A start-up sells patrol flights over coasts, pipelines and forests, where its crews have no runway. It needs a fixed-wing surveillance drone that takes off and lands vertically, and it wants the first aircraft with paying users this season. Two people bring the drone in a van, put it together beside the road and watch daylight and thermal pictures from the ground. If cruise power fails, the aircraft must still be able to land upright. Users will change and add sensors, so balance must be easy to restore.

The maker is a small aircraft firm with machining, sheet metal, bonding, painting and electronics benches. Its suppliers offer composites, printing, castings, mouldings, forgings, extrusions and wiring.

| Need | Target or limit |
|---|---|
| Wing span | 4.14 m |
| Payload, cameras and their mount included | 4.5 kg |
| Take-off mass, cameras aboard, ready for a full flight | 32 kg |
| Time aloft | 5 h |
| Vertical flight at full payload | 4.5 min in all: 0.75 at take-off, 3.75 for a landing with one go-around |
| Limit load at full payload | 3.8 g |
| Camera pointing | endless turn; 25° above the horizon to straight down |
| Air temperature | up to 35 °C |
| Longest piece in the van | 2.4 m |
| Field supplies | petrol; chargers for 44.4 V packs |
| Volume | 60 a year |
| Cost aim | 30,000 dollars to build, without cameras; 15,000 dollars for all tooling |

**Design reasoning**

**Five hours forward, minutes upward**

1. *Loads.* Shells that need no costly tooling will be heavy, so I size everything for 39 kg with full payload, not for the 32 kg wanted. That is 383 N in hover and 1.45 kN at 3.8 g.

2. *Cruise energy.* At 25 m/s and an assumed lift-to-drag ratio of 12, drag is 32 N, or 0.8 kW. A propeller of 60 % efficiency needs 1.33 kW. Five hours take 6.7 kWh, which is 28 kg of cells at 0.24 kWh/kg. Petrol wins: with the generator's load, 1.45 kW x 5 h x 0.5 kg/kWh = 3.6 kg. The tank takes 4.3 kg, about 5.8 litres.

3. *Separate lift.* Tilting rotors would need a drive and a loaded pivot each. A tail-sitter would stand 4.14 m of wing across the wind. Four fixed electric rotors and one petrol pusher keep each drive simple and leave lift independent of the engine. The price is drag from the parked rotors.

**Hovering at 39 kg**

4. *Rotor places.* Two booms, 615 mm from the centreline, carry rotors 620 mm ahead of the wing's leading edge and 866 mm behind it. The discs clear the 244 mm wide pod by at least 163 mm.

5. *Rotor size.* Each rotor lifts 96 N. At 660 mm diameter the ideal power is 1.02 kW; a figure of merit of 0.62 makes it 1.65 kW at the shaft. With 88 % electrical efficiency, each boom draws 3.75 kW. A 500 mm rotor would draw 4.9 kW and empty the same pack to 20 % in 4.3 minutes, too soon.

6. *Motors.* At about 4,660 rpm, 1.65 kW is 3.4 N m. The direct-drive motors are rated at 4 N m and 6 N m peak.

7. *Packs.* The crews' chargers fix 44.4 V. A 10 Ah pack in each boom holds 444 Wh; 80 % of that lasts 5.7 minutes at 3.75 kW, or about 5.4 with voltage sag. Packs and controllers share a boom, so the heavy leads stay short. Downwash enters slots in the crown and cools the controllers.

**A wing that fits the van**

8. *Parting.* A 1,820 mm centre wing and two outer panels of 1,160 mm make up the span. A one-piece wing would exceed the 2.4 m limit.

9. *Centre spar.* A 6061 tube, 40 x 30 x 2 mm, takes an estimated 415 N m at 3.8 g. Over about 2.4 cm³ that is roughly 172 MPa, against a yield of 240.

10. *Joiners.* A square tube, milled to 19.6 mm, slides into broached sockets at each joint. It sees 164 N m and 185 MPa, and bends before the spars in a crash.

**Shells without moulds**

11. *Material and process.* Carbon laminate would be lighter. But pod, wing, booms, tail and flaps would need some twenty moulds, or 750 dollars each from the whole tooling budget. Sintered PA12 needs none, so the cost aim decides it and mass pays. In wing, booms and tail the nylon mainly keeps the shape and passes air loads to metal spars; the pod's shell carries its own load, through walls thickened toward the front wing bolts. Wing skins are 1 mm, stiffened by ribs and stringers.

12. *Bonding.* Main spars go in dry with 0.2 to 0.5 mm beside them; epoxy follows through 2 mm ports. Closed bays have holes for loose powder.

**Booms, tail and legs**

13. *Boom spar.* A 20 x 35 x 1.5 mm 6061 tube runs between milled motor plates. The rear plate, in 7075, also holds a 25 mm tail tube.

14. *Tail.* Two panels rise from the booms to a common apex. Two flaps then give both pitch and yaw, where fins with a tailplane would need a third surface.

15. *Legs.* Two 6 mm 7075 blades and a nose tube. Standing on the main legs alone, 191 N x 0.25 m over 279 mm³ gives about 170 MPa at a leg's outer screw hole; landing impact has still to be added. Bends of R48 strain the plate 3/51 = 5.9 %.

**Engine, fuel and balance**

16. *Pusher.* The bought 28 cm³ engine gives 2.1 kW. Cruise needs 1.85 N m at 7,500 rpm, against 2 N m rated. Four rubber buffers part it from the firewall.

17. *Tank.* It lies under the front of the wing, its middle 75 mm ahead of the rotors' centre. It is filled through a coupling in the flank and vented below, so petrol stays out of the pod.

18. *Trim.* Four steel plates in the nose come out as payload goes in. When more than 2 kg is added at the turret, two split steel rings from the van are clamped round the tail's sleeves, close behind the booms. Each has a 26 mm bore, is 46 mm across and 18 mm long, and weighs about 155 g. The model shows the aircraft without them.

**Pointing and steering**

19. *Turret.* Gearless motors avoid backlash. The ball weighs about 1 kg, so its inertia is near 0.0021 kg m²; 0.1 N m brings it to 200°/s in 0.07 s. Pan, with about 0.0034 kg m², takes 0.12 s. Ball bearings carry both axes, and a slip ring allows endless pan.

20. *Flaps.* An aileron at full travel needs about 383 Pa x 0.3 x 0.062 m² x 0.064 m = 0.46 N m; a ruddervator needs less. Each drive gives 0.65 N m, with 1.3 peak. Hinges are bonded rubber strips.

**Power after an engine failure**

21. The lift controllers make their own logic supply from the lift packs. A backup battery floats on the 24 V rail for autopilot, radio and servos. Signal cables run from the pod through the wing to each boom, with plugs to part them for transport. At the power board, the battery gauge's and the autopilot's leads have plugs of different series, so they can't be swapped there. Fuel hoses are FKM.

**Making 60 a year**

- Shells, fairings and the turret's fork and ball: sintered PA12, parted to suit the printer.
- Spars: stock tube, sawn, and drilled where bolts pass; in the outer wings, laser-cut 7075 plate. The tail tubes are bent.
- Frames and deck: laser-cut plywood.
- Firewall, trays and trim weights: laser-cut sheet, flat and without bends.
- Seat ribs, motor plates and tail clamps: milled from flat bar.
- Shafts, housings and spacers: turned, with seats that must run true cut in one chucking where possible.
- Balance rings for the tail: turned from steel bar, sawn into halves and drilled for their clamp screws.
- Tank: rotationally moulded HDPE, which needs one simple mould.
- Main legs: laser-cut, then rolled.
- Bought: engine, lift motors, propellers, controllers, packs, servos, cameras, autopilot and radio.

**Assembly and service**

1. Build flaps, wing panels, tail, booms and turret as units.
2. Fit inserts, legs, tank and nose to the rear pod.
3. Hang the turret's liner, then fit trim weights, electronics and turret; close the belly hatch over them.
4. Add the engine on its firewall, then silencer, cowl, cooling duct and propeller.
5. In the field, bolt on the centre wing (four M6) and booms (two M6 each), slide on outer wings and tail, then fit packs, rotors and the top cover.
6. For service, each pack drops out below its boom with its panel; the cameras come out with the ball's front.

**Check against the brief**

- Span: met, 4.14 m.
- Payload: to be tested; all loads include the 4.5 kg.
- Take-off mass: missed. About 37 kg with turret and fuel, the price of nylon shells; the larger packs asked for below make it 39. Will the buyer accept this, or pay for moulds beyond the 15,000 dollars to have the largest shells in carbon, which would win back only part of the 7 kg?
- Time aloft: missed at 35 °C with full payload and the larger packs, otherwise to be tested; drag and fuel use are assumed, and at the 41 kg of full payload and larger packs, cruise takes about 1.93 of the engine's rated 2 N m. Air at 35 °C cuts that rating to about 2 x 288/308 = 1.87, so a finer propeller at higher revs, or a larger engine, must be chosen before release.
- Vertical flight: missed at 35 °C. The packs last an estimated 5.4 minutes, but 3.75 minutes at landing warm the cells by some 45 K, from 35 °C right to their 80 °C limit. Each pack needs three strings of cells, not two: at 2/3 of the current a cell makes 4/9 of the heat and warms by less than 25 K. That adds nearly 2 kg in all. At 41 kg the centre spar sees 172 x 41/39 = 181 MPa, the joiner 194 MPa and each motor 3.6 N m, all within their limits; but the bays, and the booms round them, must be worked out again. The model below still has the smaller packs, and that holds up its release.
- 3.8 g: to be tested; spar and joiner stay below yield by calculation.
- Camera pointing: missed in part. Pan is endless and tilt runs from 30° up to straight down, but the legs stand in the view near the horizon, and pod, booms and wing hide some of it above. Can the buyer live with turning the aircraft to free the view? Folding legs would clear it only near the horizon; to see 25° up under the wing tips, the turret would have to hang about 0.7 m lower.
- 35 °C: missed with the packs as drawn, whose cells reach their 80 °C limit during the landing. With the larger packs the engine falls short too, as said under time aloft. The rest is to be tested; the controllers may run 65 K above the air, at 100 °C, so their own limit and that of the nylon under them must be checked first.
- Longest piece: met, a boom of 2.10 m with its rotors off.
- Field supplies: met for petrol and 44.4 V, missed for the oil that the two-stroke needs in its fuel. A bottle comes with each aircraft. It must travel in the van, and the crew must buy more before it is empty. Will the buyer add oil to the field supplies?
- Landing without the engine: to be tested, once the larger packs are in; at 35 °C this landing too would take the drawn cells to their limit.
- Balance: met by calculation for payload at the turret. The turret weighs about 1.7 kg, which leaves 2.8 kg to add. Removing all four plates offsets 1.31 kg x 0.64 m / 0.38 m = 2.2 kg of that, 0.6 kg too little; the two rings at the tail offset another 0.31 kg x 1.26 m / 0.38 m = 1.0 kg. Payload ahead of the turret must be lighter. The centre of gravity moves from about 37 to 41 % of mean chord as the tank empties.
- Volume: processes suit 60 a year; capacity is to be tested.
- Cost: not costed. Mould-free shells, stock tube and bought drives serve it, but the parts must be priced against 30,000 dollars, and the tank's mould and all jigs against 15,000.
- Two people at the roadside: not shown; lifting and assembly have to be tried by a crew of two.
- Pictures on the ground: the radio sends both cameras' views; its range is to be tested.
- Paying users this season: open, as the new packs and bays come first. What is the buyer's latest date?

Another weak spot is twist: the tail turns about 0.06° for each newton on a boom. Pitch control and flutter must be worked out with that twist before release, and the centre spar, boom spars and tail tubes, which all add to it, made stiffer if either fails.

design.py (build123d, millimetres) builds the pieces and their assembly, and ends with product, the parts list, where each made piece names the folder of its shop programs. Its other words: bodies: what moves as one, the first standing still; joins: how the copies of a body hold; joints: a tree, each at 0 in the pose drawn; loops: pins that close a linkage; order: each copy with the way it comes from, and how far; show: about six seconds of the product at work; yearly: how many are made in a year; spec: the ratings, loads, sizes and flows of such a product; drives: what moves each axis; tools: tool points with their payload; balances: it walks, flies, swims or balances; harnesses: wires and cables with their ends, holds and runs, cut to length. Part 1 of 5:

FILE: design.py
"""Twin-boom VTOL surveillance aircraft of 4.1 m span: four electric lift rotors, a two-stroke pusher and a camera turret.

x runs forward from the wing's leading edge, y to the left, z up from the main feet; the aircraft is drawn in level flight."""

from bisect import bisect
from collections import namedtuple
from functools import cache
from itertools import accumulate
from math import atan2, cos, degrees, hypot, radians, sin, sqrt, tan

from build123d import *


BOND, SEAT_BOND = 0.1, 0.2  # glue lines: close ones, and those all round spars and tubes in sintered seats, whose width holds only 0.3
PORT_D = 2  # spars go in dry; epoxy is injected through ports in the upper skins, which are then sanded flush
SEAM = 0.8  # gap round covers
SIDES = (1, -1)  # left, right
CLEAR = {2: 2.4, 3: 3.4, 4: 4.5, 5: 5.5, 6: 6.6}  # clearance holes by thread
PITCH = {2: 0.4, 3: 0.5, 4: 0.7, 5: 0.8, 6: 1}
INSERTS = {3: (4, 4.6), 4: (5.6, 6.3), 5: (6.4, 7.1), 6: (8, 8.7)}  # heat-set inserts by thread: hole and knurl

# Wing: Clark Y section, as (station, height), both in per cent of chord; negative stations lie on the underside
WING_FOIL = ((-20, 0), (-15, 0.12), (-10, 0.42), (-5, 0.93), (-1.25, 1.93), (0, 3.5), (1.25, 5.45), (5, 7.9), (10, 9.6), (20, 11.36),
             (30, 11.7), (40, 11.4), (50, 10.5), (60, 9.15), (70, 7.35), (80, 5.25), (90, 2.9), (100, 0))
TRAILING_EDGE, SKIN = 1.2, 1.0
HALF_SPAN, CENTRE_SPAN, BOOM_Y, CHORD, WING_Z = 2070, 910, 615, 315, 436
LEADING_EDGE = ((CENTRE_SPAN, 0), (1160, -10), (1400, -27), (1610, -52), (1800, -92), (1915, -132), (1990, -174), (2035, -214), (2060, -252), (HALF_SPAN, -285))
AILERON_HINGE = ((-237, 950), (-266, 1925))  # its inner and outer end
AERIAL_XY, ACCESS_XY, ACCESS_SIZE = (-132, -427), (-159, -262), (82, 116)

# Wing structure; its loads are those of 39 kg at the limit of 3.8 g
SEAT_Y, PANEL_SPLIT, RIB_T, END_RIB_T, HARD_RIB_T, PLY = 88, 1490, 1.5, 3, 12, 6
SADDLE_RIBS, INNER_RIBS, STUB_RIBS, ROOT_RIBS, TIP_RIBS = (-30, 30), (176, 264, 352, 440, 528), (715, 812), (1170, 1270, 1380), (1640, 1790)
SPAR_X, SPAR_Z, SPAR, SPAR_WALL, SPAR_R = -100, 454, (40, 30), 2, 3  # 415 N m: 172 MPa
REAR_SPAR_X, REAR_SPAR_Z, REAR_SPAR_D, REAR_SPAR_WALL, DOWEL = -215, 448, 10, 0.9, (8, 40)
STRINGER, STRINGER_X, SOFFIT_Z = (0.8, 8), (-46, -78, -122, -150, -178, -205), 471
PANEL_STRINGERS = ((-38, -88), (-99, -134), (-130, -153), (-161, -172))  # x at the root rib and at the tip's first rib
RIB_WINDOWS = (((-18, 443), (-56, 441), (-56, 461), (-18, 455)), ((-130, 440), (-200, 440), (-200, 455), (-130, 463)))
HARD_RIB_END, ROOT_RIB_END, HARD_RIB_HOLES = -255, -280, ((-139, 454, 16), (-165, 452, 18), (-191, 450, 14))  # x, z and diameter
SEAT_BOLTS = ((-68, 467), (-235, 451))  # for pod and booms: x and the height of their lands
BOLT_X = [x for x, _ in SEAT_BOLTS]
JOINER_X, JOINER, JOINER_STOCK, JOINER_LENGTH, JOINER_LEAD, JOINER_BOLT_Y = -95, 19.6, (20, 3, 3), 310, 1, 60  # stock: size, wall, radius; 164 N m: 185 MPa
SOCKET, SOCKET_WALL, SOCKET_BORE, SOCKET_BORE_R, SOCKET_LENGTH = 25, 3, JOINER + 0.1, 1, 165
JOINER_Z = SPAR_Z + SPAR[1] / 2 - SPAR_WALL - BOND - SOCKET / 2  # its socket lies against the spar's upper flange
COLLAR_X, COLLAR_W = (-62, -113), 28
NUT_BLOCK = (12, 20, 10)
MAIN_SPAR = ((-68, CENTRE_SPAN + PLY), (-125, 1800))
PANEL_WEBS = (((-192, CENTRE_SPAN + PLY), (-192, 1935)), ((-221, 944), (-250, 1930)))  # middle and rear spar, in one piece with the skins
PANEL_DRAINS = (((-40, CENTRE_SPAN, 450), (-112, 1810, 446), 8), ((-206, CENTRE_SPAN, 443), (-221, 1940, 442), 6))  # for the powder: both ends and diameter
PANEL_SPAR_T, TENON, POCKET_W, PORT_PITCH = 3, 18, 4, 86
CABLE_X, CABLE_HOLE_D, SADDLE_HOLE_D = HARD_RIB_HOLES[1][0], 22, 44

# Control surfaces and their linkages
HINGE_GAP, HINGE_STRIP = 1.5, (10, 1)
HINGE_Z = SKIN + HINGE_STRIP[1] / 2
COVE, FLAP_WALL = 13, 0.9
HATCH, HATCH_T, HATCH_EDGE, ROD_OFFSET = (70, 70), 1.5, 5, 14
FAIRING, FAIRING_HALF, FAIRING_WALL = ((31, 0), (23, -12), (11, -16.5), (-22, -16.5), (-35, 0)), 8.2, 1.2
SERVO_X, SERVO_T, SERVO_ARM, SERVO_LUGS = 8, 10, 15, ((11.5, -22), (-25.5, -22))
SERVO_Z, LUG_Z = 7, (-1, 1)  # the servo's middle plane, and its lugs from there
HORN = ((-8, 4), (-20, 4), (-20, 0), (-22, 0), (-12, -6), (-7, -30), (3, -30), (5, -15), (-3, 0), (-8, 0))
HORN_T, HORN_HOLE_Z, LINK_BALL_W, LINK_LENGTH = 2.5, -17, 4.5, 16
PILOT_D = 1.8  # for 2.2 mm tapping screws

# Tail: a symmetric section with straight flanks
TAIL_FOIL = ((-35, -5.2), (-22, -5.5), (-12, -5), (-5, -3.7), (-1.25, -2), (0, 0), (1.25, 2), (5, 3.7), (12, 5), (22, 5.5), (35, 5.2), (50, 4.1), (65, 2.95), (80, 1.85), (100, 0))
TAIL_X, TAIL_CHORD, TAIL_Z, APEX_Z, TAIL_SPLIT = -1448, 180, 443, 968, 575
TAIL_POD_D, TAIL_POD_X = 26, (14, -184)
RUDDER_HINGE_X, RUDDER_SPAN = -129, (50, 745)
TAIL_LENGTH, TAIL_ANGLE = hypot(BOOM_Y, APEX_Z - TAIL_Z), degrees(atan2(APEX_Z - TAIL_Z, BOOM_Y))
KNUCKLE_D, KNUCKLES = 9, ((-14, -22, -40), (-128, -120, -102))  # x of the screw's head, the parting and the far end
TAIL_SPAR_X, TAIL_SPAR_D, TAIL_SPAR_SPAN, TAIL_RIBS = -24, 12, (3, 783), (200, 390)
STUB_D, STUB_BORE, STUB_PLUG, STUB_ROOT, STUB_WIRE_X = 22, 19, 66, 100, -60  # H8/f7 in the sleeve
SLEEVE_X, SLEEVE_LENGTH, SLEEVE_NECK, SLEEVE_SLIT = -1432, 106, 21.7, (2, 32)
CLAMP_D, CLAMP_W, CLAMP_LUG, CLAMP_SCREW_Z, FERRULE_D = 33, 12, (12, 24), 20.5, 32
CLAMP_SETBACK = 3
TAIL_TUBE_D, TAIL_TUBE_WALL, TAIL_TUBE_R, TAIL_TUBE_Z = 25, 1.5, 200, 415
TAIL_TUBE = ((-932, TAIL_TUBE_Z), (-1000, TAIL_TUBE_Z), (-1304, TAIL_Z), (-1358, TAIL_Z))  # its ends and bends

# Booms: rows of (x, half width, bottom, top, fullness)
BOOM_WALL, BOOM_SPLITS, LAP = 1.4, (652, 160, -420, -866), 10
ROTOR_X = (620, -866)
BOOM = ((672, 6, 392, 443, 4.5), (652, 39, 391, 446, 4.5), (620, 50, 391, 447, 4.5), (575, 44, 391, 447, 4.5), (520, 31, 390, 447, 4.5), (470, 25, 387, 447, 4.5),
        (400, 23, 379, 446, 4.5), (300, 23, 369, 445, 4.5), (200, 25, 359, 444, 4.5), (100, 31, 353, 444, 4.5), (10, 38, 352, 446, 6), (-150, 39, 352, 448, 6),
        (-305, 38, 352, 443, 6), (-400, 30, 354, 435, 4.5), (-500, 23, 360, 434, 4.5), (-600, 20, 367, 435, 4.5), (-700, 21, 375, 438, 4.5), (-760, 29, 383, 439, 4.5),
        (-820, 44, 390, 439, 5), (-866, 50, 391, 439, 5), (-915, 43, 391, 439, 4.6), (-1000, 28, 393, 441, 3.5), (-1100, 20, 402, 445, 3), (-1200, 16, 413, 451.5, 2.5),
        (-1310, 14.5, 425, 457.5, 2.1), (-1358, 14, 429, 457, 2))
ROTOR_D, ROTOR_Z = 660, 462  # 26 inch; the underside of its hub
ROTOR_BLADE = ((10, 28, 0, 9), (45, 30, 14, 7), (75, 52, 22, 5), (100, 68, 21, 5), (130, 66, 17, 4.5), (200, 54, 12, 3.5), (270, 41, 9, 2.5), (ROTOR_D / 2, 27, 7, 1.8))  # radius, chord, pitch angle, thickness
MOTOR_D, MOTOR_H, MOTOR_PCD, MOTOR_WELL_D, VENT_PCD, SHELL_SCREW_X, SHELL_SCREW_Z = 88.5, 51, 50, 93, 28, 42, 392.5
LIFT_STACK_D, LIFT_STACK, LIFT_STACK_Z, LIFT_PILOT_H = 80, 25, 12, 19.5  # the lift motor's iron, and the pilot for its rotor
LIFT_STACK_TOP = LIFT_STACK_Z + LIFT_STACK
PHASE_OUTLET, OUTLET_SIZE = (31, 22, 5), (16, 22, 9)
HUB_D, HUB_T, HUB_PCD, HUB_PILOT, HUB_PLATE_T = 40, 12, 23, 10, 3
PANEL_X, PANEL_HALF, PANEL_Z, PANEL_T, PANEL_SLOT = (-314, 18), 30, 352, 2, (300, 7, 16)  # slots: length, width, y
PANEL_SCREWS = [(x, y) for x in (PANEL_X[0] + 7, PANEL_X[1] - 7) for y in (-12, 12)]
ESC_X, ESC_Z, ESC_SCREW_Y, ESC_LID, ESC_FIN_TOP = (60, -379), 357, 12, 17, 34
# The rotors' downwash enters the boom's crown, passes the speed controllers' fins and leaves beside the wing: 9 l/s, 65 K at 52 W when the packs are spent
AIR_INLETS, AIR_OUTLET_X, AIR_SLOT_Y, AIR_SLOT = ((325, 371), (-580, -626)), (32, -360), (13.5, 22.5), (40, 6)
LIFT_SWITCH_AT, SWITCH_WALL = (-326, -34, 428), 4

# Boom structure: with the wing's twist it lets the tail turn 0.06 degrees for each newton on a boom
BOOM_SPAR, BOOM_SPAR_WALL, BOOM_SPAR_R, BOOM_SPAR_Z = (20, 35), 1.5, 2, 396  # full thrust, 104 N m: 80 MPa in the undrilled lower flange
BOOM_RIBS = ((400, 176), (118,), (-436, -660))
PLATE_Z, PLATE_T, RAIL_TOP, MOTOR_SEAT_D, MOUNT_R = 394.5, 8, 17.5, 69, 6
MOTOR_Z = PLATE_Z + PLATE_T
TANG_X, TANG_HOLE_X, TANG_HOLE_D, TANG_BOND, TANG_LEAD = (46, 60, 104), (76, 92), 12, 0.25, 1  # from the motor: foot, shoulder, tip
FRONT_MOUNT = ((44, None), (21, 25), (-21, 25), (-36, 5), (-46, 5))  # half outlines, from the tang's flank on
REAR_MOUNT = ((52, None), (38, 30), (15, 38.5), (-15, 38.5), (-38, 30), (-50, 15), (-102, 15))
MOUNT_HOLE_D = (28, 20)  # front and rear
TUBE_SOCKET_BORE, LEAD_ROOM, LEAD_HOLE, TUBE_WALL = TAIL_TUBE_D + 0.25, (20, -54), (6, -59), 1  # for the tail servo's lead: diameter and x
BUSH_D, BOOM_NUT = 18, (50, 16, 10)
PACK_LENGTH, PACK_H, CELL_PITCH, CELL_WRAP, RIDGE_Y = 290, 40, 21.5, 0.35, 23.5  # six rows of four 21700 cells: five nested under the spar, and a ridge outboard of it
PACK_HEAD, PACK_HEAD_TOP, PACK_OUTLET_Z, PACK_SOCKET_Z = (190, 20), 76, 70.5, 67  # houses protection board, isolator, fuses and sockets
BAY_END, PANEL_GAP, PACK_WAY = 14, 0.3, ((0, -37), (-5, -9), (0, -45))  # way out, as (outboard, up): the ridge steps inboard past the bay's sill
BOOM_BOARD, BOOM_BOARD_AT, BOOM_BOARD_HOLES = (150, 22), (-150, 24, 407), ((-70, 0), (0, 0), (70, 0))

# Pod and cowl: rows as for the booms
POD = ((652, 8, 294, 310, 2), (640, 23, 279, 331, 2.1), (610, 44, 258, 365, 2.2), (550, 69, 241, 404, 2.3), (450, 95, 227, 438, 2.5), (300, 114, 222, 462, 2.8),
       (150, 120, 223, 472, 2.9), (0, 121, 224, 474, 3), (-150, 122, 224, 468, 3), (-287, 120, 225, 454, 3))
COWL = ((-525, 36, 308, 384, 2.1), (-515, 54, 284, 406, 2.2), (-495, 72, 263, 423, 2.3), (-450, 98, 240, 439, 2.5), (-380, 113, 228, 447, 2.7), POD[-1])
POD_WALL, FIREWALL_X = 2, POD[-1][0]
THRUST_Z, PUSHER_X = 346, -538  # the face of the crank hub
PUSHER_BLADE = ((8, 22, 20, 14), (45, 28, 38, 9), (85, 38, 27, 6), (130, 37, 19, 4.5), (180, 29, 14, 3), (228, 14, 11, 1.6))  # 18 inch
PUSHER_HUB_T, PUSHER_TURN = 18, 20
PROBE_Z, PROBE_D, PROBE_X, PITOT_TAIL_X = 302, 12, (610, 864), 598
COVER_X, COVER_Z, COVER_TAIL_X, COVER_TAIL_Z, COVER_SCREW_X = (3, 555), 355, -45, 452, (36, 270, 490)
BELLY_X, BELLY_Z, BELLY_SCREW_X = (15, 520), 297, (36, 240, 486)
COVER_R, LIP, LIP_WALL, SCREW_EDGE = 22, 14, 4.4, 8
COWL_SLOTS = (((-336, 300), (-330, 372), 9), ((-370, 312), (-368, 418), 5))  # both ends and width
COWL_SCREW_Z, EXHAUST_AT, EXHAUST_WAY, EXHAUST_HOLE_D = (280, 400), (-337, -84, 245), (-0.45, -0.8, -0.4), 32
TAIL_PIPE, PIPE_D, PIPE_BORE, PIPE_THREAD = (-16, 30), 16, 12, (14, 9)  # its shoulder and mouth from the cowl's skin; M14 x 1
DUCT_TOP, DUCT_R, DUCT_ROOF_X = 481, 7, (-330, -436)
DUCT = ((-322, 412), (-322, 470), *((x, DUCT_TOP - DUCT_R) for x in DUCT_ROOF_X), (-505, 471), (-505, 412))  # its side walls
DUCT_HALF, DUCT_WALL, DUCT_GAP, DUCT_SCREWS = 37, 1.5, 3, ((-80, -20), (-80, 20))  # screws: from the engine's flange
SHIELD, SHIELD_T = ((-308, -480), (-20, -150), (200, 360)), 1.6
SWITCH_XZ, SWITCH_Y, SWITCH_HOLE_D, SWITCH_FACE_D = (10, 318), 119.5, 8.3, 12  # stop switch on the right; master switch on the left
# The fuel system is closed inside the pod: it is filled on the left flank and breathes under it, away from the exhaust
COUPLING_AT, COUPLING_WALL, COUPLING_THREAD, COUPLING_BARB = (-28, 110, 419), 5, 12, -25
VENT_XZ, VENT_D, VENT_BARB, DRAIN_X, DRAIN_D = (-238, 243), 6, -20, (-12, -274), 3
CAP_PORTS = {"suction": ((-24, 0, 11), (-1, 0, 0), 4), "vent": ((-22, 9, 11), (-1, 0, 0), 4), "fill": ((-8, 25, 12), (-0.6, 0.8, 0), 6)}  # end, way and diameter of each barb

# Pod structure and equipment
POD_SPLIT, FRAME_X, FRAME_TOP, BAND_Y = 60, (529, 57, -160), 416, 112
SPLICE_X, SPLICE_Z, SPLICE_T = (22, 110), (303, 347), 2
DECK_Z, DECK_T, DECK_HOLE_D = 312, 4, 80
SEAT_X, SEAT_EDGE, SEAT_T = (-50, -279), 74, 5
SEAT_BLOCK_W, SEAT_BLOCK_Z, HAUNCH_Y, HAUNCH_Z = 24, WING_Z - 15, 100, 403  # blocks under the wing bolts, haunched into the flanks
T_NUT_BARREL, T_NUT_FLANGE = (7.5, 12), (19, 1.5)  # round-base T-nut M6 x 12: diameter and length
STRAP = ((-92, 425), (-92, 395), (-2, 330), (POD_SPLIT, 330), (POD_SPLIT, 425))  # thick wall that carries the nose from the side bands to the front wing bolts
BEAM, LEG_SCREW_Y, LEG_SOCKET_Y = (40, 208, 8), (42, 76), 92
BULKHEAD_T, BULKHEAD_OPENING = 8, ((-72, 72), (270, 412))
FIREWALL, FIREWALL_T, FIREWALL_SCREWS = ((-90, 90), (256, 426)), 3, [(y, z) for y in (-81, 81) for z in (296, 386)]
BUFFER_D, BUFFER_H, BUFFER_PITCH, ENGINE_PLATE_T, ENGINE_PCD = 20, 15, 84, 3, 60
GROMMET_Y, GROMMET_D = 56, 22
FIREWALL_UNIT_Z, UNIT_SCREW_Y = (386, 338, 294), 22  # engine controller, generator regulator, fuel pump
TANK_X, TANK_HALF, TANK_Z, TANK_R, TANK_WALL, TANK_BOSS = (-150, 53), 98, (243, 413), 40, 3, (110, 80)  # 6 litres
FILLER_X, FILLER_D, CAP_SHANK_D = 18, 24, 18
PAD_T, PAD_GAP = 6, 4  # foam, free and squeezed
DAMPER_D, DAMPER_H, DAMPER_PITCH, TRAY_T = 15, 15, 88, 2
TRAY_Z = DECK_Z + DECK_T + DAMPER_H
TRAY_X, TRAY_HALF, TRAY_DAMPERS = (335, 503), 62, [(x, y) for x in (348, 485) for y in (-52, 52)]
AVIONICS_XY, AVIONICS_SCREW_X = ((405, 23), (405, -23), (476, 0)), 15  # autopilot, radio, satellite receiver
POWER_BOARD, POWER_BOARD_X, POWER_BOARD_HOLES = (90, 120), 130, [(x, y) for x in (-40, 40) for y in (-55, 55)] + [(0, 0)]
BOARD_T, BOARD_R, STANDOFF_H, BUFFER_THREAD = 1.6, 2, 10, 6
BACKUP, BACKUP_X, BACKUP_PAD, BACKUP_HOLE, BACKUP_HOLE_D = (76, 104, 50), 456, 60, (188, 68), 16  # under the deck, far forward to balance the tail
BACKUP_Z = DECK_Z - PAD_GAP - BACKUP[2]
CRADLE_WALL, CRADLE_PLAY, CRADLE_EAR, CRADLE_SCREWS = 2, 0.5, (14, 3), [(x, y) for x in (-18, 18) for y in (-60, 60)]
# The trim weights bring the centre of gravity within 10 mm of the rotors' centre, at 37 % of the mean chord (41 % with the tank empty); one comes out for each 0.5 kg of further payload
TRIM_COUNT, TRIM_T, TRIM_Z, TRIM_SCREW_Y = 4, 6, (245, 256, 278, 309), 26
DECK_WINDOW = ((362, 410), (-40, 40))

# Legs; on the ground the aircraft sits 6 degrees nose down
LEG_X, LEG_T, LEG_BEND_R, LEG_ANGLE, LEG_WIDTH = -192, 6, 48, 65, (52, 32)  # bends of 8 thicknesses strain the plate 5.9 %
LEG_ROOT_Y, LEG_KNEE_Y, LEG_TOE_Y, LEG_Z = 30, 147, 335, 301
NOSE_LEG_X, NOSE_LEG_D, NOSE_LEG_WALL, NOSE_LEG_Z, NOSE_PIN_Z, NOSE_PIN_HOLE_D = 551, 22, 2, (80, 290), 275, 4.2

# Turret
TURRET = (259, 0, 172)
PAN, TILT = -53, 11
BALL_R, BALL_HALF, DRUM_R = 73, 46, 61
WELL_X, WELL_HALF, WELL_R, WELL_TOP, WELL_WALL, WELL_HOLE_D = (158, 412), 77, 66, 265, 1.5, 76
WELL_POSTS, WELL_POST_D = [(x, y) for x in (192, 324) for y in (-44, 44)], 8
FACE_X, BEZEL_X, BALL_WALL, BALL_SIDE_T = 50, 28, 2, 3
ROUND_WINDOW_Z, ROUND_WINDOW_D, WINDOW_Z, WINDOW_Y, WINDOW_T = -28, 62, (9, 51), ((-41, 11), (16, 41)), 2
ARM_Y, CHEEK_WALL, CHEEK_PCD, FORK_TOP = (47, 55), 1.5, 78, 83
BEZEL_SCREWS = [(y, z) for y in (-39, 39) for z in (-4, -38)]

# Turret drives, measured from the ball's centre
STATOR_D, WINDING_D, STACK, WINDING_END, ROTOR_BORE = 40, 36.6, 8, 3.6, 17  # frameless torque motor 40 x 8
PAN_BEARING, TILT_BEARING = (25, 37, 7), (17, 26, 5)  # 6805 and 6803
PAN_SEAT_D, TILT_SEAT_D, PAN_JOURNAL_D = PAN_BEARING[1] - 0.01, TILT_BEARING[1] - 0.01, PAN_BEARING[0] + 0.005  # M7, M7 and k5
TILT_HOUSING_D, ARM_WALL = (30, 44), 2.5
COUNTERWEIGHT_XZ, COUNTERWEIGHT_D, COUNTERWEIGHT_LENGTH = (-50, -11.5), 18, 62
PAN_BEARING_Z, PAN_NUT_THREAD, PAN_NUT_PITCH, PAN_STACK_Z, PAN_ENCODER_Z, PAN_SHAFT_TOP, CARRIER_Z = (88, 99), 24, 1, 117, 130, 136, 145
PAN_FLANGE_D, PAN_FLANGE_PCD, PAN_BORE, HOUSING_D, HOUSING_FLANGE_D, HOUSING_PCD, CARRIER_D, CARRIER_T = 64, 56, 13, (45, 51), 72, 62, 46, 3
TILT_BEARING_Y, TILT_STACK_Y, TRUNNION_FLANGE_D, TRUNNION_SHOULDER_D, TRUNNION_BORE, TRUNNION_PEG_X = 48, 57, 32, 19.5, 12, 13
ENCODER, ENCODER_GAP = (29, 2), 2.5  # turned spacers under ring and reader leave 0.5 of air
CAMERA_PLATE_X, CAMERA_PLATE_HALF, CAMERA_PLATE_Z, CAMERA_PLATE_T, SHELF_DEPTH, SLIP_RING_SCREW_Y = (-59, 42), 36, 7, 2, 3, 12
CAMERA_SCREWS = {"day": ((-14, -30), (18, -30)), "range": ((2, 28), (18, 28)), "thermal": ((-10, 10), (16, 10))}


# ---------------------------------------------------------------- shared features

CUT, KEEP = Mode.SUBTRACT, Mode.INTERSECT
FAR = 3000


def rod(a, b, d, mode=Mode.ADD):
    """A round boss, pin or hole from a to b."""
    a, b = Vector(a), Vector(b)
    add(Solid.make_cylinder(d / 2, (b - a).length, Plane(a, z_dir=b - a)), mode=mode)


def block(x, y, z, mode=Mode.ADD):
    """A pad or pocket between two values on each axis; None runs right through."""
    spans = [sorted(span or (-FAR, FAR)) for span in (x, y, z)]
    add(Solid.make_box(*(b - a for a, b in spans), Plane(tuple(a for a, _ in spans))), mode=mode)


def studs(places, d, z, mode=Mode.ADD):
    """A pattern of bosses or holes, each from z[0] to z[1] along the z of its place."""
    one = Solid.make_cylinder(d / 2, abs(z[1] - z[0]), Plane((0, 0, min(z))))
    add([(p if isinstance(p, Location) else Pos(*p)) * one for p in places], mode=mode)


def outline(points, r=0):
    """A closed sketch through points, its corners rounded by r."""
    face = Face(Wire.make_polygon([Vector(*p) for p in points]))
    return face.fillet_2d(r, face.vertices()) if r else face


def oblong(x, y, r=0):
    return outline([(x[0], y[0]), (x[1], y[0]), (x[1], y[1]), (x[0], y[1])], r)


def prism(sketch, axis, span, mode=Mode.ADD):
    """Extrudes a sketch in (y, z), (x, z) or (x, y) along the third axis."""
    a, b = sorted(span or (-FAR, FAR))
    plane, way = {"x": (Plane.YZ.offset(a), (1, 0, 0)), "y": (Plane.XZ.offset(-a), (0, 1, 0)), "z": (Plane.XY.offset(a), (0, 0, 1))}[axis]
    extrude(plane.location * sketch, b - a, dir=way, mode=mode)


def stepped(steps, lead):
    """The (radius, z) line of steps (diameter, from, to), with a lead-in on each edge that stands out: positive on shafts, negative in bores."""
    line = []
    for k, (d, a, b) in enumerate(steps):
        for z, other, way in ((a, k - 1, 1), (b, k + 1, -1)):
            rise = (d - steps[other][0]) / 2 if 0 <= other < len(steps) else lead
            size = rise if abs(rise) < 2 * abs(lead) else lead
            line += [(d / 2 - size, z), (d / 2, z + way * abs(size))][::way] if rise * lead > 0 else [(d / 2, z)]
    return list(dict.fromkeys(line))


def turned(outside, inside=(), lead=0.0):
    """Revolves a stepped shaft or sleeve about z."""
    bore = stepped(inside, -lead) if inside else [(0, outside[0][1]), (0, outside[-1][2])]
    revolve(Plane.XZ.location * outline(stepped(outside, lead) + bore[::-1]), Axis.Z)


def both(half, centre=0):
    return centre - half, centre + half


def corners(x, y):
    return [(a, b) for a in x for b in y]


def circle_of(d, count=4, start=45):
    return [(d / 2 * cos(radians(start + 360 * k / count)), d / 2 * sin(radians(start + 360 * k / count))) for k in range(count)]


def facing(at, way):
    """The place at a point whose z points that way."""
    return Plane(Vector(at), z_dir=Vector(way)).location


def spot(place, *at):
    return (place * Pos(*at)).position


def heading(place, *way):
    return spot(place, *way) - place.position


def other_side(place, flips="y"):
    """The matching place across the centre plane, for a piece that is mirrored in, or symmetric about, its own y or z."""
    at, x, z = (Vector(v.X, -v.Y, v.Z) for v in (place.position, heading(place, 1, 0, 0), heading(place, 0, 0, 1)))
    return Plane(at, x, -z if flips == "z" else z).location


def pair(place, flips="y"):
    return [place, other_side(place, flips)]


def mirrored(part):
    with BuildPart() as twin:
        mirror(part, Plane.XZ)
    return twin.part


def smooth(xs, ys, x):
    """A curve through the given values that never overshoots them."""
    rates = [(d - c) / (b - a) for a, b, c, d in zip(xs, xs[1:], ys, ys[1:])]
    slopes = [rates[0], *(2 * p * q / (p + q) if p * q > 0 else 0 for p, q in zip(rates, rates[1:])), rates[-1]]
    k = min(max(bisect(xs, x) - 1, 0), len(xs) - 2)
    h = xs[k + 1] - xs[k]
    t = (x - xs[k]) / h
    return (1 + 2 * t) * (1 - t) ** 2 * ys[k] + t * (1 - t) ** 2 * h * slopes[k] + t * t * (3 - 2 * t) * ys[k + 1] + t * t * (t - 1) * h * slopes[k + 1]


def row_at(rows, x, wall=0.0):
    """Half width, bottom, top and fullness of a body at x, a wall's thickness inside its skin. The first row is its round end."""
    run = [sqrt(abs(r[0] - rows[0][0]) + 1) for r in rows]
    way = 1 if rows[-1][0] > rows[0][0] else -1
    here, on = ([smooth(run, [r[i] for r in rows], sqrt(abs(v - rows[0][0]) + 1)) for i in range(1, 5)] for v in (x, x + way))
    return [a + inward * wall * hypot(1, b - a) for a, b, inward in zip(here, on, (-1, 1, -1, 0))]


def girth(rows, x, wall=0.0, count=32):
    """(y, z) points round a body, from its crown."""
    half, low, high, n = row_at(rows, x, wall)
    ways = [(sin(radians(360 * k / count)), cos(radians(360 * k / count))) for k in range(count)]
    reach = [(abs(u) ** n + abs(v) ** n) ** (-1 / n) for u, v in ways]
    return [(half * u * r, (low + high) / 2 + (high - low) / 2 * v * r) for (u, v), r in zip(ways, reach)]


def slice_of(rows, x, wall=0.0):
    return Face(Wire([Edge.make_spline([Vector(*p) for p in girth(rows, x, wall)], periodic=True, parameters=list(range(33)))]))


def beam(rows, x, z, wall=0.0):
    """Half width of a body at a height."""
    half, low, high, n = row_at(rows, x, wall)
    return half * (1 - abs((2 * z - low - high) / (high - low)) ** n) ** (1 / n)


def on_skin(rows, x, z, side):
    """The place on a body's flank whose z points straight out of it."""
    y = beam(rows, x, z)
    return facing((x, side * y, z), (beam(rows, x - 0.5, z) - beam(rows, x + 0.5, z), side, beam(rows, x, z - 0.5) - beam(rows, x, z + 0.5)))


@cache
def body(rows, span, wall=0.0):
    """A smooth solid through a body's sections, at even steps along its flank."""
    fine = [span[0] + (span[1] - span[0]) * k / 200 for k in range(201)]
    flank = [(x, row_at(rows, x)[0]) for x in fine]
    run = [0, *accumulate(hypot(q[0] - p[0], 2 * (q[1] - p[1])) for p, q in zip(flank, flank[1:]))]
    count = max(3, round(run[-1] / 20))
    xs = [smooth(run, fine, run[-1] * k / count) for k in range(count + 1)]
    return Solid.make_loft([Wire([Edge.make_spline([Vector(x, *p) for p in girth(rows, x, wall)], periodic=True, parameters=list(range(33)))]) for x in xs])


def foil_height(foil, chord, t):
    """Height of a section at the station t * t of its chord; t is negative on the underside."""
    heights = [h * chord / 100 for _, h in foil[:-1]] + [TRAILING_EDGE / (2 if foil is TAIL_FOIL else 1)]
    return smooth([sqrt(abs(u) / 100) * (1 if u > 0 else -1) for u, _ in foil], heights, t)


def foil_points(foil, chord, wall=0.0, count=26):
    """A section from the start of its flat underside, round the nose, to the trailing edge; the last point closes it below."""
    start = -sqrt(-foil[0][0] / 100)
    (x0, z0), z1 = (-chord * start * start, foil_height(foil, chord, start)), foil_height(foil, chord, 1) - TRAILING_EDGE
    under = lambda x: z0 + (z1 - z0) * (x - x0) / (-chord - x0) + wall
    end = 1.0
    while wall > 0 and foil_height(foil, chord, end) - wall - under(-chord * end * end) < 1.5:
        end -= 0.0005
    points = []
    for t in (start + (end - start) * k / count for k in range(count + 1)):
        along = Vector(-2 * chord * t, (foil_height(foil, chord, t + 0.01) - foil_height(foil, chord, t - 0.01)) / 0.02).normalized()
        points.append((-chord * t * t - wall * along.Y, foil_height(foil, chord, t) + wall * along.X))
    return [(points[0][0], under(points[0][0])), *points[1:], (points[-1][0], under(points[-1][0]))]


def foil_section(foil, chord, wall=0.0):
    *curve, last = [Vector(*p) for p in foil_points(foil, chord, wall)]
    return Face(Wire([Edge.make_spline(curve, parameters=list(range(len(curve)))), Edge.make_line(curve[-1], last), Edge.make_line(last, curve[0])]))


def wing_nose(y):
    """The leading edge; the trailing edge is straight."""
    return smooth([sqrt(HALF_SPAN - v + 1) for v, _ in LEADING_EDGE[::-1]], [x for _, x in LEADING_EDGE[::-1]], sqrt(HALF_SPAN - y + 1))


def wing_depth(x, y):
    chord = CHORD + wing_nose(y)
    return foil_height(WING_FOIL, chord, sqrt((wing_nose(y) - x) / chord))


def wing_section(wall=0.0, y=CENTRE_SPAN):
    return Pos(wing_nose(y), WING_Z) * foil_section(WING_FOIL, CHORD + wing_nose(y), wall)


def wing_body(span, wall=0.0):
    a, b = (sqrt(HALF_SPAN - y + 1) for y in span)
    count = max(4, round((a - b) / 1.4))
    ys = [HALF_SPAN + 1 - (a + (b - a) * k / count) ** 2 for k in range(count + 1)]
    return Solid.make_loft([(Plane.XZ.offset(-y).location * wing_section(wall, y)).outer_wire() for y in ys])


def blade(rows, hand, rise=0):
    """One twisted blade along x with a nearly straight leading edge; hand 1 turns anticlockwise about z and drives the air toward -z."""
    sections, (radii, *columns) = [], zip(*rows)
    for r in (radii[0] + (radii[-1] - radii[0]) * k / 16 for k in range(17)):
        chord, pitch, thick = (smooth(radii, column, r) for column in columns)
        lead = 0.3 * rows[0][1] + 0.2 * chord
        ring = [(lead - chord * (1 - cos(a)) / 2, thick / 2 * sin(a) * (1 + 0.35 * cos(a))) for a in (radians(30 * k) for k in range(12))]
        points = [spot(Pos(0, 0, min(rise, rise * r / 90)) * Rot(hand * pitch, 0, 0), r, hand * u, v) for u, v in ring]
        sections.append(Wire([Edge.make_spline(points, periodic=True, parameters=list(range(13)))]))
    return Solid.make_loft(sections)


# ---------------------------------------------------------------- control surfaces

# at: the inner end of the hinge, on the underside, with y along the hinge; chord and depth: at both ends; hatch: its centre
Flap = namedtuple("Flap", "at length split chord depth hatch rod")


def aileron():
    (x0, y0), (x1, y1) = AILERON_HINGE
    at = Pos(x0, y0, WING_Z) * Rot(0, 0, degrees(atan2(x0 - x1, y1 - y0)))
    return Flap(at, hypot(x1 - x0, y1 - y0), PANEL_SPLIT - y0, (CHORD + x0, CHORD + x1), (wing_depth(x0, y0), wing_depth(x1, y1)), (99.5, 171), 90)


def ruddervator():
    (x0, z0), *_, (x1, z1) = foil_points(TAIL_FOIL, TAIL_CHORD)
    z = z0 + (z1 - z0) * (RUDDER_HINGE_X - x0) / (x1 - x0)
    at = Pos(RUDDER_HINGE_X, RUDDER_SPAN[0], z) * Rot(0, degrees(atan2(z1 - z0, x0 - x1)), 0)
    return Flap(at, RUDDER_SPAN[1] - RUDDER_SPAN[0], TAIL_SPLIT - RUDDER_SPAN[0], (TAIL_CHORD + RUDDER_HINGE_X,) * 2, (-2 * z,) * 2, (58, 88), 48)


AILERON, RUDDER = aileron(), ruddervator()


def flap_size(flap, s):
    """Chord, depth, the start of the closed box and the height of the top face, s along the hinge."""
    chord, depth = (a + (b - a) * s / flap.length for a, b in (flap.chord, flap.depth))
    return chord, depth, 0.45 * depth + HINGE_GAP, lambda x: depth + (TRAILING_EDGE - depth) * x / chord


def flap_section(flap, s):
    """A wedge with a lip for the hinge strip, and a curved wiper that runs under the fixed skin and closes the gap."""
    chord, depth, box, top = flap_size(flap, s)
    r = depth - SKIN - HINGE_Z - 1
    wiper = [[Vector(-radius * sin(radians(a)), s, HINGE_Z + radius * cos(radians(a))) for a in (32, 11, -10)] for radius in (r, r - FLAP_WALL)]
    rear = [Vector(-x, s, z) for x, z in ((box, wiper[1][0].Z - 0.5), (box, SKIN), (HINGE_GAP / 2, SKIN), (HINGE_GAP / 2, 0), (chord, 0), (chord, TRAILING_EDGE), (box, top(box)))]
    run = [wiper[1][0], *rear, wiper[0][0]]
    return Wire([*(Edge.make_line(a, b) for a, b in zip(run, run[1:])), Edge.make_three_point_arc(*wiper[0]), Edge.make_line(wiper[0][2], wiper[1][2]), Edge.make_three_point_arc(*wiper[1][::-1])])


def flap_room(flap, span):
    sections = []
    for s in span:
        chord, depth, box, top = flap_size(flap, s)
        front, rear = box + FLAP_WALL, chord * (depth - 3) / (depth - TRAILING_EDGE)
        sections.append(Wire.make_polygon([(-front, s, FLAP_WALL), (-rear, s, FLAP_WALL), (-rear, s, top(rear) - FLAP_WALL), (-front, s, top(front) - FLAP_WALL)]))
    return Solid.make_loft(sections, ruled=True)


def horn_span(flap):
    edge = flap.hatch[1] + ROD_OFFSET - LINK_BALL_W / 2
    return edge - HORN_T, edge


def flap_half(flap, driven):
    """The driven half has the horn's slot and a socket, the other half a tongue."""
    span = (0, flap.split) if driven else (flap.split, flap.length)
    horn = horn_span(flap)
    bays = [(2, horn[0] - 5), (horn[1] + 5, flap.split - 14)] if driven else [(flap.split + 3, flap.length - 2)]
    tongue = -flap_size(flap, flap.split)[2] - 11
    with BuildPart() as half:
        add(Solid.make_loft([flap_section(flap, s) for s in span], ruled=True))
        add([flap_room(flap, bay) for bay in bays], mode=CUT)
        for s, way in zip(span, SIDES):  # powder drains
            x = -flap_size(flap, s)[2] - 3.5
            rod((x, s - way, 3.6), (x, s + 15 * way, 3.6), 4, CUT)
        if driven:
            block((HORN[0][0] + BOND, HORN[1][0] - BOND), (horn[0] - BOND, horn[1] + BOND), (-1, HORN[0][1] + BOND), CUT)
            block(both(4 + BOND, tongue), (flap.split - 11, flap.split), (2 - BOND, 4.5 + BOND), CUT)
        else:
            block(both(4, tongue), (flap.split - 10, flap.split), (2, 4.5))
    return half.part


@cache
def make_left_inner_aileron():
    return flap_half(AILERON, True)


@cache
def make_left_outer_aileron():
    return flap_half(AILERON, False)


def make_right_inner_aileron():
    return mirrored(make_left_inner_aileron())


def make_right_outer_aileron():
    return mirrored(make_left_outer_aileron())


@cache
def make_right_lower_ruddervator():
    return flap_half(RUDDER, True)


@cache
def make_right_upper_ruddervator():
    return flap_half(RUDDER, False)


def make_left_lower_ruddervator():
    return mirrored(make_right_lower_ruddervator())


def make_left_upper_ruddervator():
    return mirrored(make_right_upper_ruddervator())


def hinge_strip(flap):
    with BuildPart() as strip:
        block(both(HINGE_STRIP[0] / 2), (1, round(flap.length) - 1), both(HINGE_STRIP[1] / 2))
    return strip.part


def make_aileron_hinge():
    return hinge_strip(AILERON)


def make_ruddervator_hinge():
    return hinge_strip(RUDDER)


def flap_opening(flap, ahead):
    """All that lies behind a line so far ahead of the hinge."""
    return flap.at * Solid.make_box(CHORD, flap.length + 2 * HINGE_GAP, 80, Plane((ahead - CHORD, -HINGE_GAP, -30)))


def hatch_screws(size):
    return corners(both(size[0] / 2 - HATCH_EDGE), both(size[1] / 2 - HATCH_EDGE))


def hatch_seat(place, size):
    """Sets a rebated frame with four screw bosses into the skin."""
    x, y = size[0] / 2, size[1] / 2
    with BuildPart() as frame:
        block(both(x + 2), both(y + 2), (0.4, 4))
        studs(hatch_screws(size), 7, (4, 7))
    with BuildPart() as opening:
        prism(oblong(both(x + 0.3), both(y + 0.3), 4), "z", (-3, HATCH_T))
        a, b = x - 4, y - 4
        prism(outline([(a, b - 8), (a - 8, b), (8 - a, b), (-a, b - 8), (-a, 8 - b), (8 - a, -b), (a - 8, -b), (a, 8 - b)]), "z", (0, 4.5))
        studs(hatch_screws(size), PILOT_D, (0, 7.5))
    add(place * frame.part)
    add(place * opening.part, mode=CUT)


def hatch_plate(size):
    prism(oblong(both(size[0] / 2), both(size[1] / 2), 4), "z", (0, HATCH_T))
    studs(hatch_screws(size), CLEAR[2], (0, HATCH_T), CUT)


@cache
def make_servo_hatch():
    """Carries the servo; the fairing covers its arm."""
    lugs = [(SERVO_X + x, ROD_OFFSET + y) for x, y in SERVO_LUGS]
    nose, knee, chin, heel, end = FAIRING
    tunnel = [(nose[0] - 2, 3), (nose[0] - 2, 0), *((x - FAIRING_WALL / 2, z + FAIRING_WALL) for x, z in (knee, chin)), (end[0] - 1, heel[1] + FAIRING_WALL), (end[0] - 1, 3)]
    with BuildPart() as hatch:
        hatch_plate(HATCH)
        prism(outline(FAIRING), "y", both(FAIRING_HALF, ROD_OFFSET))
        fillet([e for e in hatch.edges().filter_by(Axis.Y) if e.center().Z < -1 and e.center().X > 0], 8)
        prism(outline(tunnel, 1), "y", both(FAIRING_HALF - FAIRING_WALL, ROD_OFFSET), CUT)
        block([x for x, _ in lugs], both(12, lugs[0][1]), (HATCH_T, SERVO_Z - SERVO_T / 2))
        studs(lugs, 6, (HATCH_T, SERVO_Z + LUG_Z[0]))
        studs(lugs, PILOT_D, (0.9, SERVO_T), CUT)
    return hatch.part


def make_mirrored_servo_hatch():
    return mirrored(make_servo_hatch())


def make_access_panel():
    with BuildPart() as panel:
        hatch_plate(ACCESS_SIZE)
    return panel.part


def make_horn():
    with BuildPart() as horn:
        prism(outline(HORN), "z", both(HORN_T / 2))
        fillet(horn.edges().filter_by(Axis.Z).group_by(Axis.Y)[0], 3)
        studs([(0, HORN_HOLE_Z)], 2, both(HORN_T / 2), CUT)
    return horn.part


# ---------------------------------------------------------------- wing


def tube_seat(size, x, gap, span, z=SPAR_Z):
    prism(oblong(both(size[0] / 2 + gap, x), both(size[1] / 2 + gap, z), SPAR_R), "y", span, CUT)


def rear_seat(d, span):
    rod((REAR_SPAR_X, span[0], REAR_SPAR_Z), (REAR_SPAR_X, span[1], REAR_SPAR_Z), d, CUT)


def glue_ports(places):
    studs(places, PORT_D, (SPAR_Z, WING_Z + 50), CUT)


def stiffened(room):
    """A room of the centre wing less the stringers, and less the thicker skin over the spar."""
    thick, deep = STRINGER
    blades = [oblong(both(thick / 2, x), (WING_Z + wing_depth(x, CENTRE_SPAN) - SKIN - deep, WING_Z + 50)) for x in STRINGER_X]
    return room.cut(*blades, oblong(STRINGER_X[1:3], (SOFFIT_Z, WING_Z + 50)))


def centre_shell(span, ribs, end_rib=0):
    """A length of the centre wing; its open ends are bonded over the seat ribs."""
    prism(wing_section(), "y", span)
    lap = HARD_RIB_T / 2 + BOND
    walls = [span[0] + lap, *(y for rib in ribs for y in both(RIB_T / 2, rib)), span[1] - (end_rib or lap)]
    room = stiffened(wing_section(SKIN))
    for y in span[:1] if end_rib else span:
        prism(wing_section(SKIN), "y", both(lap, y), CUT)
    for bay in zip(walls[::2], walls[1::2]):
        prism(room, "y", bay, CUT)
    for window in RIB_WINDOWS:
        prism(stiffened(outline(window, 4)), "y", span, CUT)
    tube_seat(SPAR, SPAR_X, SEAT_BOND, span)
    rear_seat(REAR_SPAR_D + 1, span)
    glue_ports([(SPAR_X, y) for y in ribs])


def seat_holes(y, d=CLEAR[6]):
    studs([(x, y) for x in BOLT_X], d, both(5, WING_Z), CUT)
    studs([(x, y) for x in BOLT_X], 11.5, (REAR_SPAR_Z, WING_Z + 50), CUT)


def make_wing_saddle():
    with BuildPart() as saddle:
        centre_shell(both(SEAT_Y), SADDLE_RIBS)
        for y in both(SEAT_Y):
            seat_holes(y)
        studs([(CABLE_X, 0)], SADDLE_HOLE_D, both(5, WING_Z), CUT)
    return saddle.part


@cache
def make_left_inner_wing():
    with BuildPart() as wing:
        centre_shell((SEAT_Y, BOOM_Y), INNER_RIBS)
        seat_holes(SEAT_Y)
        seat_holes(BOOM_Y, BUSH_D + SEAM)
        studs([(CABLE_X, BOOM_Y - BOOM_BOARD_AT[1])], CABLE_HOLE_D, both(5, WING_Z), CUT)
    return wing.part


def make_right_inner_wing():
    with BuildPart() as wing:
        mirror(make_left_inner_wing(), Plane.XZ)
        hatch_seat(Pos(*ACCESS_XY, WING_Z), ACCESS_SIZE)
        studs([AERIAL_XY], 18, (WING_Z + SKIN / 2, WING_Z + 7))
        studs([AERIAL_XY], INSERTS[6][0], both(8, WING_Z), CUT)
        tube_seat(SPAR, SPAR_X, SEAT_BOND, both(ACCESS_SIZE[1] / 2 + 3, ACCESS_XY[1]))
    return wing.part

@cache
def make_left_wing_stub():
    with BuildPart() as stub:
        centre_shell((BOOM_Y, CENTRE_SPAN), STUB_RIBS, END_RIB_T)
        seat_holes(BOOM_Y, BUSH_D + SEAM)
        studs([(JOINER_X, CENTRE_SPAN - JOINER_BOLT_Y)], 10.5, (SPAR_Z, WING_Z + 50), CUT)
    return stub.part


def make_right_wing_stub():
    return mirrored(make_left_wing_stub())


def make_seat_rib():
    """Two carry the pod and one each boom; the web between the bolts takes their pitching moment to the spar."""
    span = both(HARD_RIB_T / 2)
    with BuildPart() as rib:
        prism(wing_section(SKIN + BOND), "y", span)
        block((HARD_RIB_END, -CHORD), None, None, CUT)
        tube_seat(SPAR, SPAR_X, 2 * BOND, span)
        rear_seat(REAR_SPAR_D + 4 * BOND, span)
        prism(outline(RIB_WINDOWS[0], 4), "y", span, CUT)
        for x, z, d in HARD_RIB_HOLES:
            rod((x, span[0], z), (x, span[1], z), d, CUT)
        for x, z in SEAT_BOLTS:
            prism(oblong(both(8.5, x), (z, z + 20), 3), "y", None, CUT)
            studs([(x, 0)], CLEAR[6], (WING_Z, z), CUT)
    return rib.part


def box_tube(size, wall, r, axis, span):
    prism(oblong(both(size[0] / 2), both(size[1] / 2), r), axis, span)
    prism(oblong(both(size[0] / 2 - wall), both(size[1] / 2 - wall), max(r - wall, 0)), axis, span, CUT)


def round_tube(d, wall, length):
    with BuildPart() as tube:
        turned([(d, 0, length)], [(d - 2 * wall, 0, length)])
    return tube.part


def make_centre_spar():
    with BuildPart() as spar:
        box_tube(SPAR, SPAR_WALL, SPAR_R, "y", both(CENTRE_SPAN))
        studs([(JOINER_X - SPAR_X, y) for y in both(CENTRE_SPAN - JOINER_BOLT_Y)], CLEAR[5], (0, SPAR[1]), CUT)
    return spar.part


def make_centre_rear_spar():
    return round_tube(REAR_SPAR_D, REAR_SPAR_WALL, 2 * CENTRE_SPAN)


def make_joiner_socket():
    """Broached to size; one is bonded into each end of the centre spar and one into each outer wing."""
    with BuildPart() as socket:
        prism(oblong(both(SOCKET / 2), both(SOCKET / 2), SPAR_R), "y", (0, SOCKET_LENGTH))
        prism(oblong(both(SOCKET_BORE / 2), both(SOCKET_BORE / 2), SOCKET_BORE_R), "y", (0, SOCKET_LENGTH), CUT)
        studs([(0, JOINER_BOLT_Y)], CLEAR[5], (0, SOCKET), CUT)
    return socket.part


def make_wing_joiner():
    """Milled to a sliding fit. Weaker than the spars, so that it bends first in a crash."""
    size, wall, r = JOINER_STOCK
    with BuildSketch() as side:
        Rectangle(JOINER, JOINER_LENGTH)
        chamfer(side.vertices(), JOINER_LEAD)
    with BuildPart() as joiner:
        box_tube((size, size), wall, r, "y", both(JOINER_LENGTH / 2))
        prism(side.sketch, "z", both(size), KEEP)
        prism(Rot(0, 0, 90) * side.sketch, "x", both(size), KEEP)
        studs([(0, y) for y in both(JOINER_BOLT_Y)], CLEAR[5], (0, JOINER), CUT)
    return joiner.part


def make_joiner_nut():
    with BuildPart() as nut:
        Box(*NUT_BLOCK)
        Hole(5 / 2)
    return nut.part


def spanwise(line):
    """The place of a spar or stringer (x along it, y up, z through its thickness), and the height under the upper skin along it."""
    (x0, y0), (x1, y1) = line
    length = round(hypot(x1 - x0, y1 - y0))
    roof = [(max(length * k / 6, SEAT_BOND), round(wing_depth(x0 + (x1 - x0) * k / 6, y0 + (y1 - y0) * k / 6) - SKIN, 1)) for k in range(7)]
    return Pos(x0, y0, WING_Z) * Rot(0, 0, degrees(atan2(y1 - y0, x1 - x0))) * Rot(90, 0, 0), roof


MAIN_SPAR_AT, MAIN_SPAR_ROOF = spanwise(MAIN_SPAR)
MAIN_SPAR_LENGTH = round(MAIN_SPAR_ROOF[-1][0])


def make_panel_main_spar():
    """A web that follows the upper skin. It lies in a closed pocket of the shells, which is filled with epoxy from port to port."""
    top = [(s, height - 0.6) for s, height in MAIN_SPAR_ROOF]
    with BuildPart() as spar:
        prism(outline([(top[0][0], SKIN + BOND), (MAIN_SPAR_LENGTH, SKIN + 2 * SEAT_BOND), *top[::-1]]), "z", both(PANEL_SPAR_T / 2))
        block((1 - PLY, 1), both(TENON / 2, SPAR_Z - WING_Z), both(PANEL_SPAR_T / 2))
        studs([(s, top[-1][1] / 2 + 2) for s in range(300, 860, 36)], 12, both(PANEL_SPAR_T / 2), CUT)
    return spar.part


def make_root_rib():
    with BuildPart() as rib:
        prism(wing_section(SKIN + BOND, CENTRE_SPAN + PLY), "y", both(PLY / 2))
        block((ROOT_RIB_END, -CHORD), None, None, CUT)
        tube_seat((SOCKET, SOCKET), JOINER_X, 2 * BOND, both(PLY), JOINER_Z)
        rear_seat(DOWEL[0] + 2 * BOND, both(PLY))
        for window in RIB_WINDOWS:
            prism(outline(window, 4), "y", both(PLY), CUT)
        block(both(PANEL_SPAR_T, MAIN_SPAR[0][0]), None, both(TENON / 2 + BOND, SPAR_Z), CUT)
    return rib.part


@cache
def panel_webs():
    """The walls of the main spar's pocket, the middle and rear spar, and the stringers."""
    thick, deep = STRINGER
    with BuildPart() as webs:
        for line, width, past in ((MAIN_SPAR, POCKET_W + 2 * thick, 3), *((line, SKIN, 0) for line in PANEL_WEBS)):
            place, roof = spanwise(line)
            extrude(place * oblong((roof[0][0], roof[-1][0] + past), (-4, 44)), width / 2, both=True)
        for xs in PANEL_STRINGERS:
            place, roof = spanwise(list(zip(xs, (CENTRE_SPAN + PLY, TIP_RIBS[0] + RIB_T / 2))))
            extrude(place * outline([*((s, height - deep) for s, height in roof), (roof[-1][0], 44), (roof[0][0], 44)]), thick / 2, both=True)
    return webs.part


def outer_shell(span, hollow, ribs, closing_rib, collars=()):
    """A length of the outer wing. Its ribs stop short of the aileron's wiper; collars tie the joiner's socket to the main spar."""
    lengthwise = panel_webs()
    with BuildPart() as webs:
        for y, t in ribs:
            block((10, -CHORD), (y, y + t), (WING_Z - 5, WING_Z + 45))
        for y in collars:
            block(COLLAR_X, (y, y + COLLAR_W), (WING_Z - 5, WING_Z + 45))
        add(flap_opening(AILERON, COVE), mode=CUT)
        add(AILERON.at * Solid.make_box(2 * CHORD, END_RIB_T, 50, Plane((-CHORD, closing_rib, -5))))
        add(lengthwise)
        extrude(MAIN_SPAR_AT * oblong((-20, MAIN_SPAR_LENGTH + 1.5), (-10, 60)), POCKET_W / 2, both=True, mode=CUT)
        prism(oblong(both(17, CABLE_X), (WING_Z + 3, WING_Z + 15), 4), "y", None, CUT)
        for drain in PANEL_DRAINS:
            rod(*drain, CUT)
    with BuildPart() as room:
        add(wing_body(hollow, SKIN))
        add(webs.part, mode=CUT)
    add(wing_body(span))
    add(room.part, mode=CUT)
    add(flap_opening(AILERON, HINGE_GAP / 2), mode=CUT)
    ports = [spot(MAIN_SPAR_AT, s, 0, 0) for s in range(MAIN_SPAR_LENGTH - 5, 0, -PORT_PITCH)]
    glue_ports([(p.X, p.Y) for p in ports if span[0] < p.Y < span[1]])


@cache
def make_left_outer_wing():
    ribs = [(CENTRE_SPAN + SOCKET_LENGTH - END_RIB_T, END_RIB_T), *((y, RIB_T) for y in ROOT_RIBS), (PANEL_SPLIT - END_RIB_T, 2 * END_RIB_T)]
    collars = (CENTRE_SPAN + PLY + BOND, CENTRE_SPAN + SOCKET_LENGTH - COLLAR_W)
    with BuildPart() as wing:
        outer_shell((CENTRE_SPAN, PANEL_SPLIT), (CENTRE_SPAN, PANEL_SPLIT), ribs, -HINGE_GAP - END_RIB_T + 1, collars)
        tube_seat((SOCKET, SOCKET), JOINER_X, SEAT_BOND, (CENTRE_SPAN, CENTRE_SPAN + SOCKET_LENGTH + 1), JOINER_Z)
        glue_ports([(JOINER_X + 5, y + COLLAR_W / 2) for y in collars])
        hatch_seat(AILERON.at * Pos(*AILERON.hatch), HATCH)
        studs([(JOINER_X, CENTRE_SPAN + JOINER_BOLT_Y)], 10.5, (SPAR_Z, WING_Z + 50), CUT)
    return wing.part


@cache
def make_left_wing_tip():
    ribs = [(PANEL_SPLIT - END_RIB_T, 2 * END_RIB_T), *((y, RIB_T) for y in TIP_RIBS)]
    with BuildPart() as tip:
        outer_shell((PANEL_SPLIT, HALF_SPAN), (PANEL_SPLIT, HALF_SPAN - 60), ribs, AILERON.length + HINGE_GAP - 1)
    return tip.part


def make_right_outer_wing():
    return mirrored(make_left_outer_wing())


def make_right_wing_tip():
    return mirrored(make_left_wing_tip())


# ---------------------------------------------------------------- tail: x from the leading edge, y from the boom to the apex

APEX = Pos(0, TAIL_LENGTH, 0) * Rot(-TAIL_ANGLE, 0, 0)


def tail_shell(span, hollow, ribs, closing_rib):
    with BuildPart() as webs:
        for y, t in ribs:
            block((5, RUDDER_HINGE_X + COVE / 2), (y, y + t), both(20))
        block((5, -TAIL_CHORD), (closing_rib, closing_rib + END_RIB_T), both(20))
        block(both(SKIN / 2, RUDDER_HINGE_X + COVE / 2), hollow, both(20))  # rear spar
    with BuildPart() as room:
        prism(foil_section(TAIL_FOIL, TAIL_CHORD, SKIN), "y", hollow)
        add(webs.part, mode=CUT)
    prism(foil_section(TAIL_FOIL, TAIL_CHORD), "y", span)
    add(room.part, mode=CUT)
    add(flap_opening(RUDDER, HINGE_GAP / 2), mode=CUT)
    rod((RUDDER_HINGE_X - 8, closing_rib - 2, 0), (RUDDER_HINGE_X - 8, closing_rib + 5, 0), 4, CUT)  # powder drain


def tail_bores():
    rod((TAIL_SPAR_X, 0, 0), (TAIL_SPAR_X, TAIL_SPAR_SPAN[1] + 1, 0), TAIL_SPAR_D + 2 * SEAT_BOND, CUT)
    studs([(TAIL_SPAR_X, y + RIB_T / 2) for y in (*TAIL_RIBS, TAIL_SPAR_SPAN[1] - 2)], PORT_D, (0, 20), CUT)
    rod((STUB_WIRE_X, 0, 0), (STUB_WIRE_X, RUDDER_SPAN[1] + 10, 0), 10, CUT)


@cache
def make_right_lower_tail():
    front, rear = TAIL_POD_X
    with BuildPart() as pod:
        rod((front, 0, 0), (rear, 0, 0), TAIL_POD_D)
        fillet(pod.edges().sort_by(Axis.X)[0], 10)
    with BuildPart() as tail:
        tail_shell((0, TAIL_SPLIT), (TAIL_POD_D / 2 + 3, TAIL_SPLIT), [*((y, RIB_T) for y in TAIL_RIBS), (TAIL_SPLIT - END_RIB_T, END_RIB_T)], RUDDER_SPAN[0] - HINGE_GAP - END_RIB_T + 1)
        add(pod.part)
        rod((front, 0, 0), (front - STUB_ROOT - 60, 0, 0), STUB_D + 2 * SEAT_BOND, CUT)
        hatch_seat(RUDDER.at * Pos(*RUDDER.hatch), HATCH)
        tail_bores()
    return tail.part


@cache
def upper_tail():
    """Mitred at the apex, as yet without the knuckles and their groove."""
    with BuildPart() as tail:
        tail_shell((TAIL_SPLIT, TAIL_LENGTH + 20), (TAIL_SPLIT, TAIL_SPAR_SPAN[1] - 3), [(TAIL_SPLIT, END_RIB_T)], RUDDER_SPAN[1] + HINGE_GAP - 1)
        add(APEX * Solid.make_box(400, 100, 100, Plane((-300, -SEAM / 2, -50))), mode=CUT)
        tail_bores()
    return tail.part


def knuckles(spans, bore):
    apex = lambda x: (x, TAIL_LENGTH, 0)
    ends = [5, *sorted((x for span in spans for x in span), reverse=True), -TAIL_CHORD - 5]
    for a, b in zip(ends[::2], ends[1::2]):
        rod(apex(a), apex(b), KNUCKLE_D + 0.6, CUT)
    for a, b in spans:
        rod(apex(a), apex(b), KNUCKLE_D)
        rod(apex(a), apex(b), bore, CUT)


def make_right_upper_tail():
    with BuildPart() as tail:
        add(upper_tail())
        knuckles([k[:2] for k in KNUCKLES], CLEAR[3])
    return tail.part


def make_left_upper_tail():
    with BuildPart() as tail:
        mirror(upper_tail(), Plane.XY)
        knuckles([k[1:] for k in KNUCKLES], 4)
    return tail.part


def make_left_lower_tail():
    return mirrored(make_right_lower_tail())


def make_tail_spar():
    return round_tube(TAIL_SPAR_D, TUBE_WALL, TAIL_SPAR_SPAN[1] - TAIL_SPAR_SPAN[0])


STUB_COLLAR = SLEEVE_X - TAIL_X - TAIL_POD_X[0]
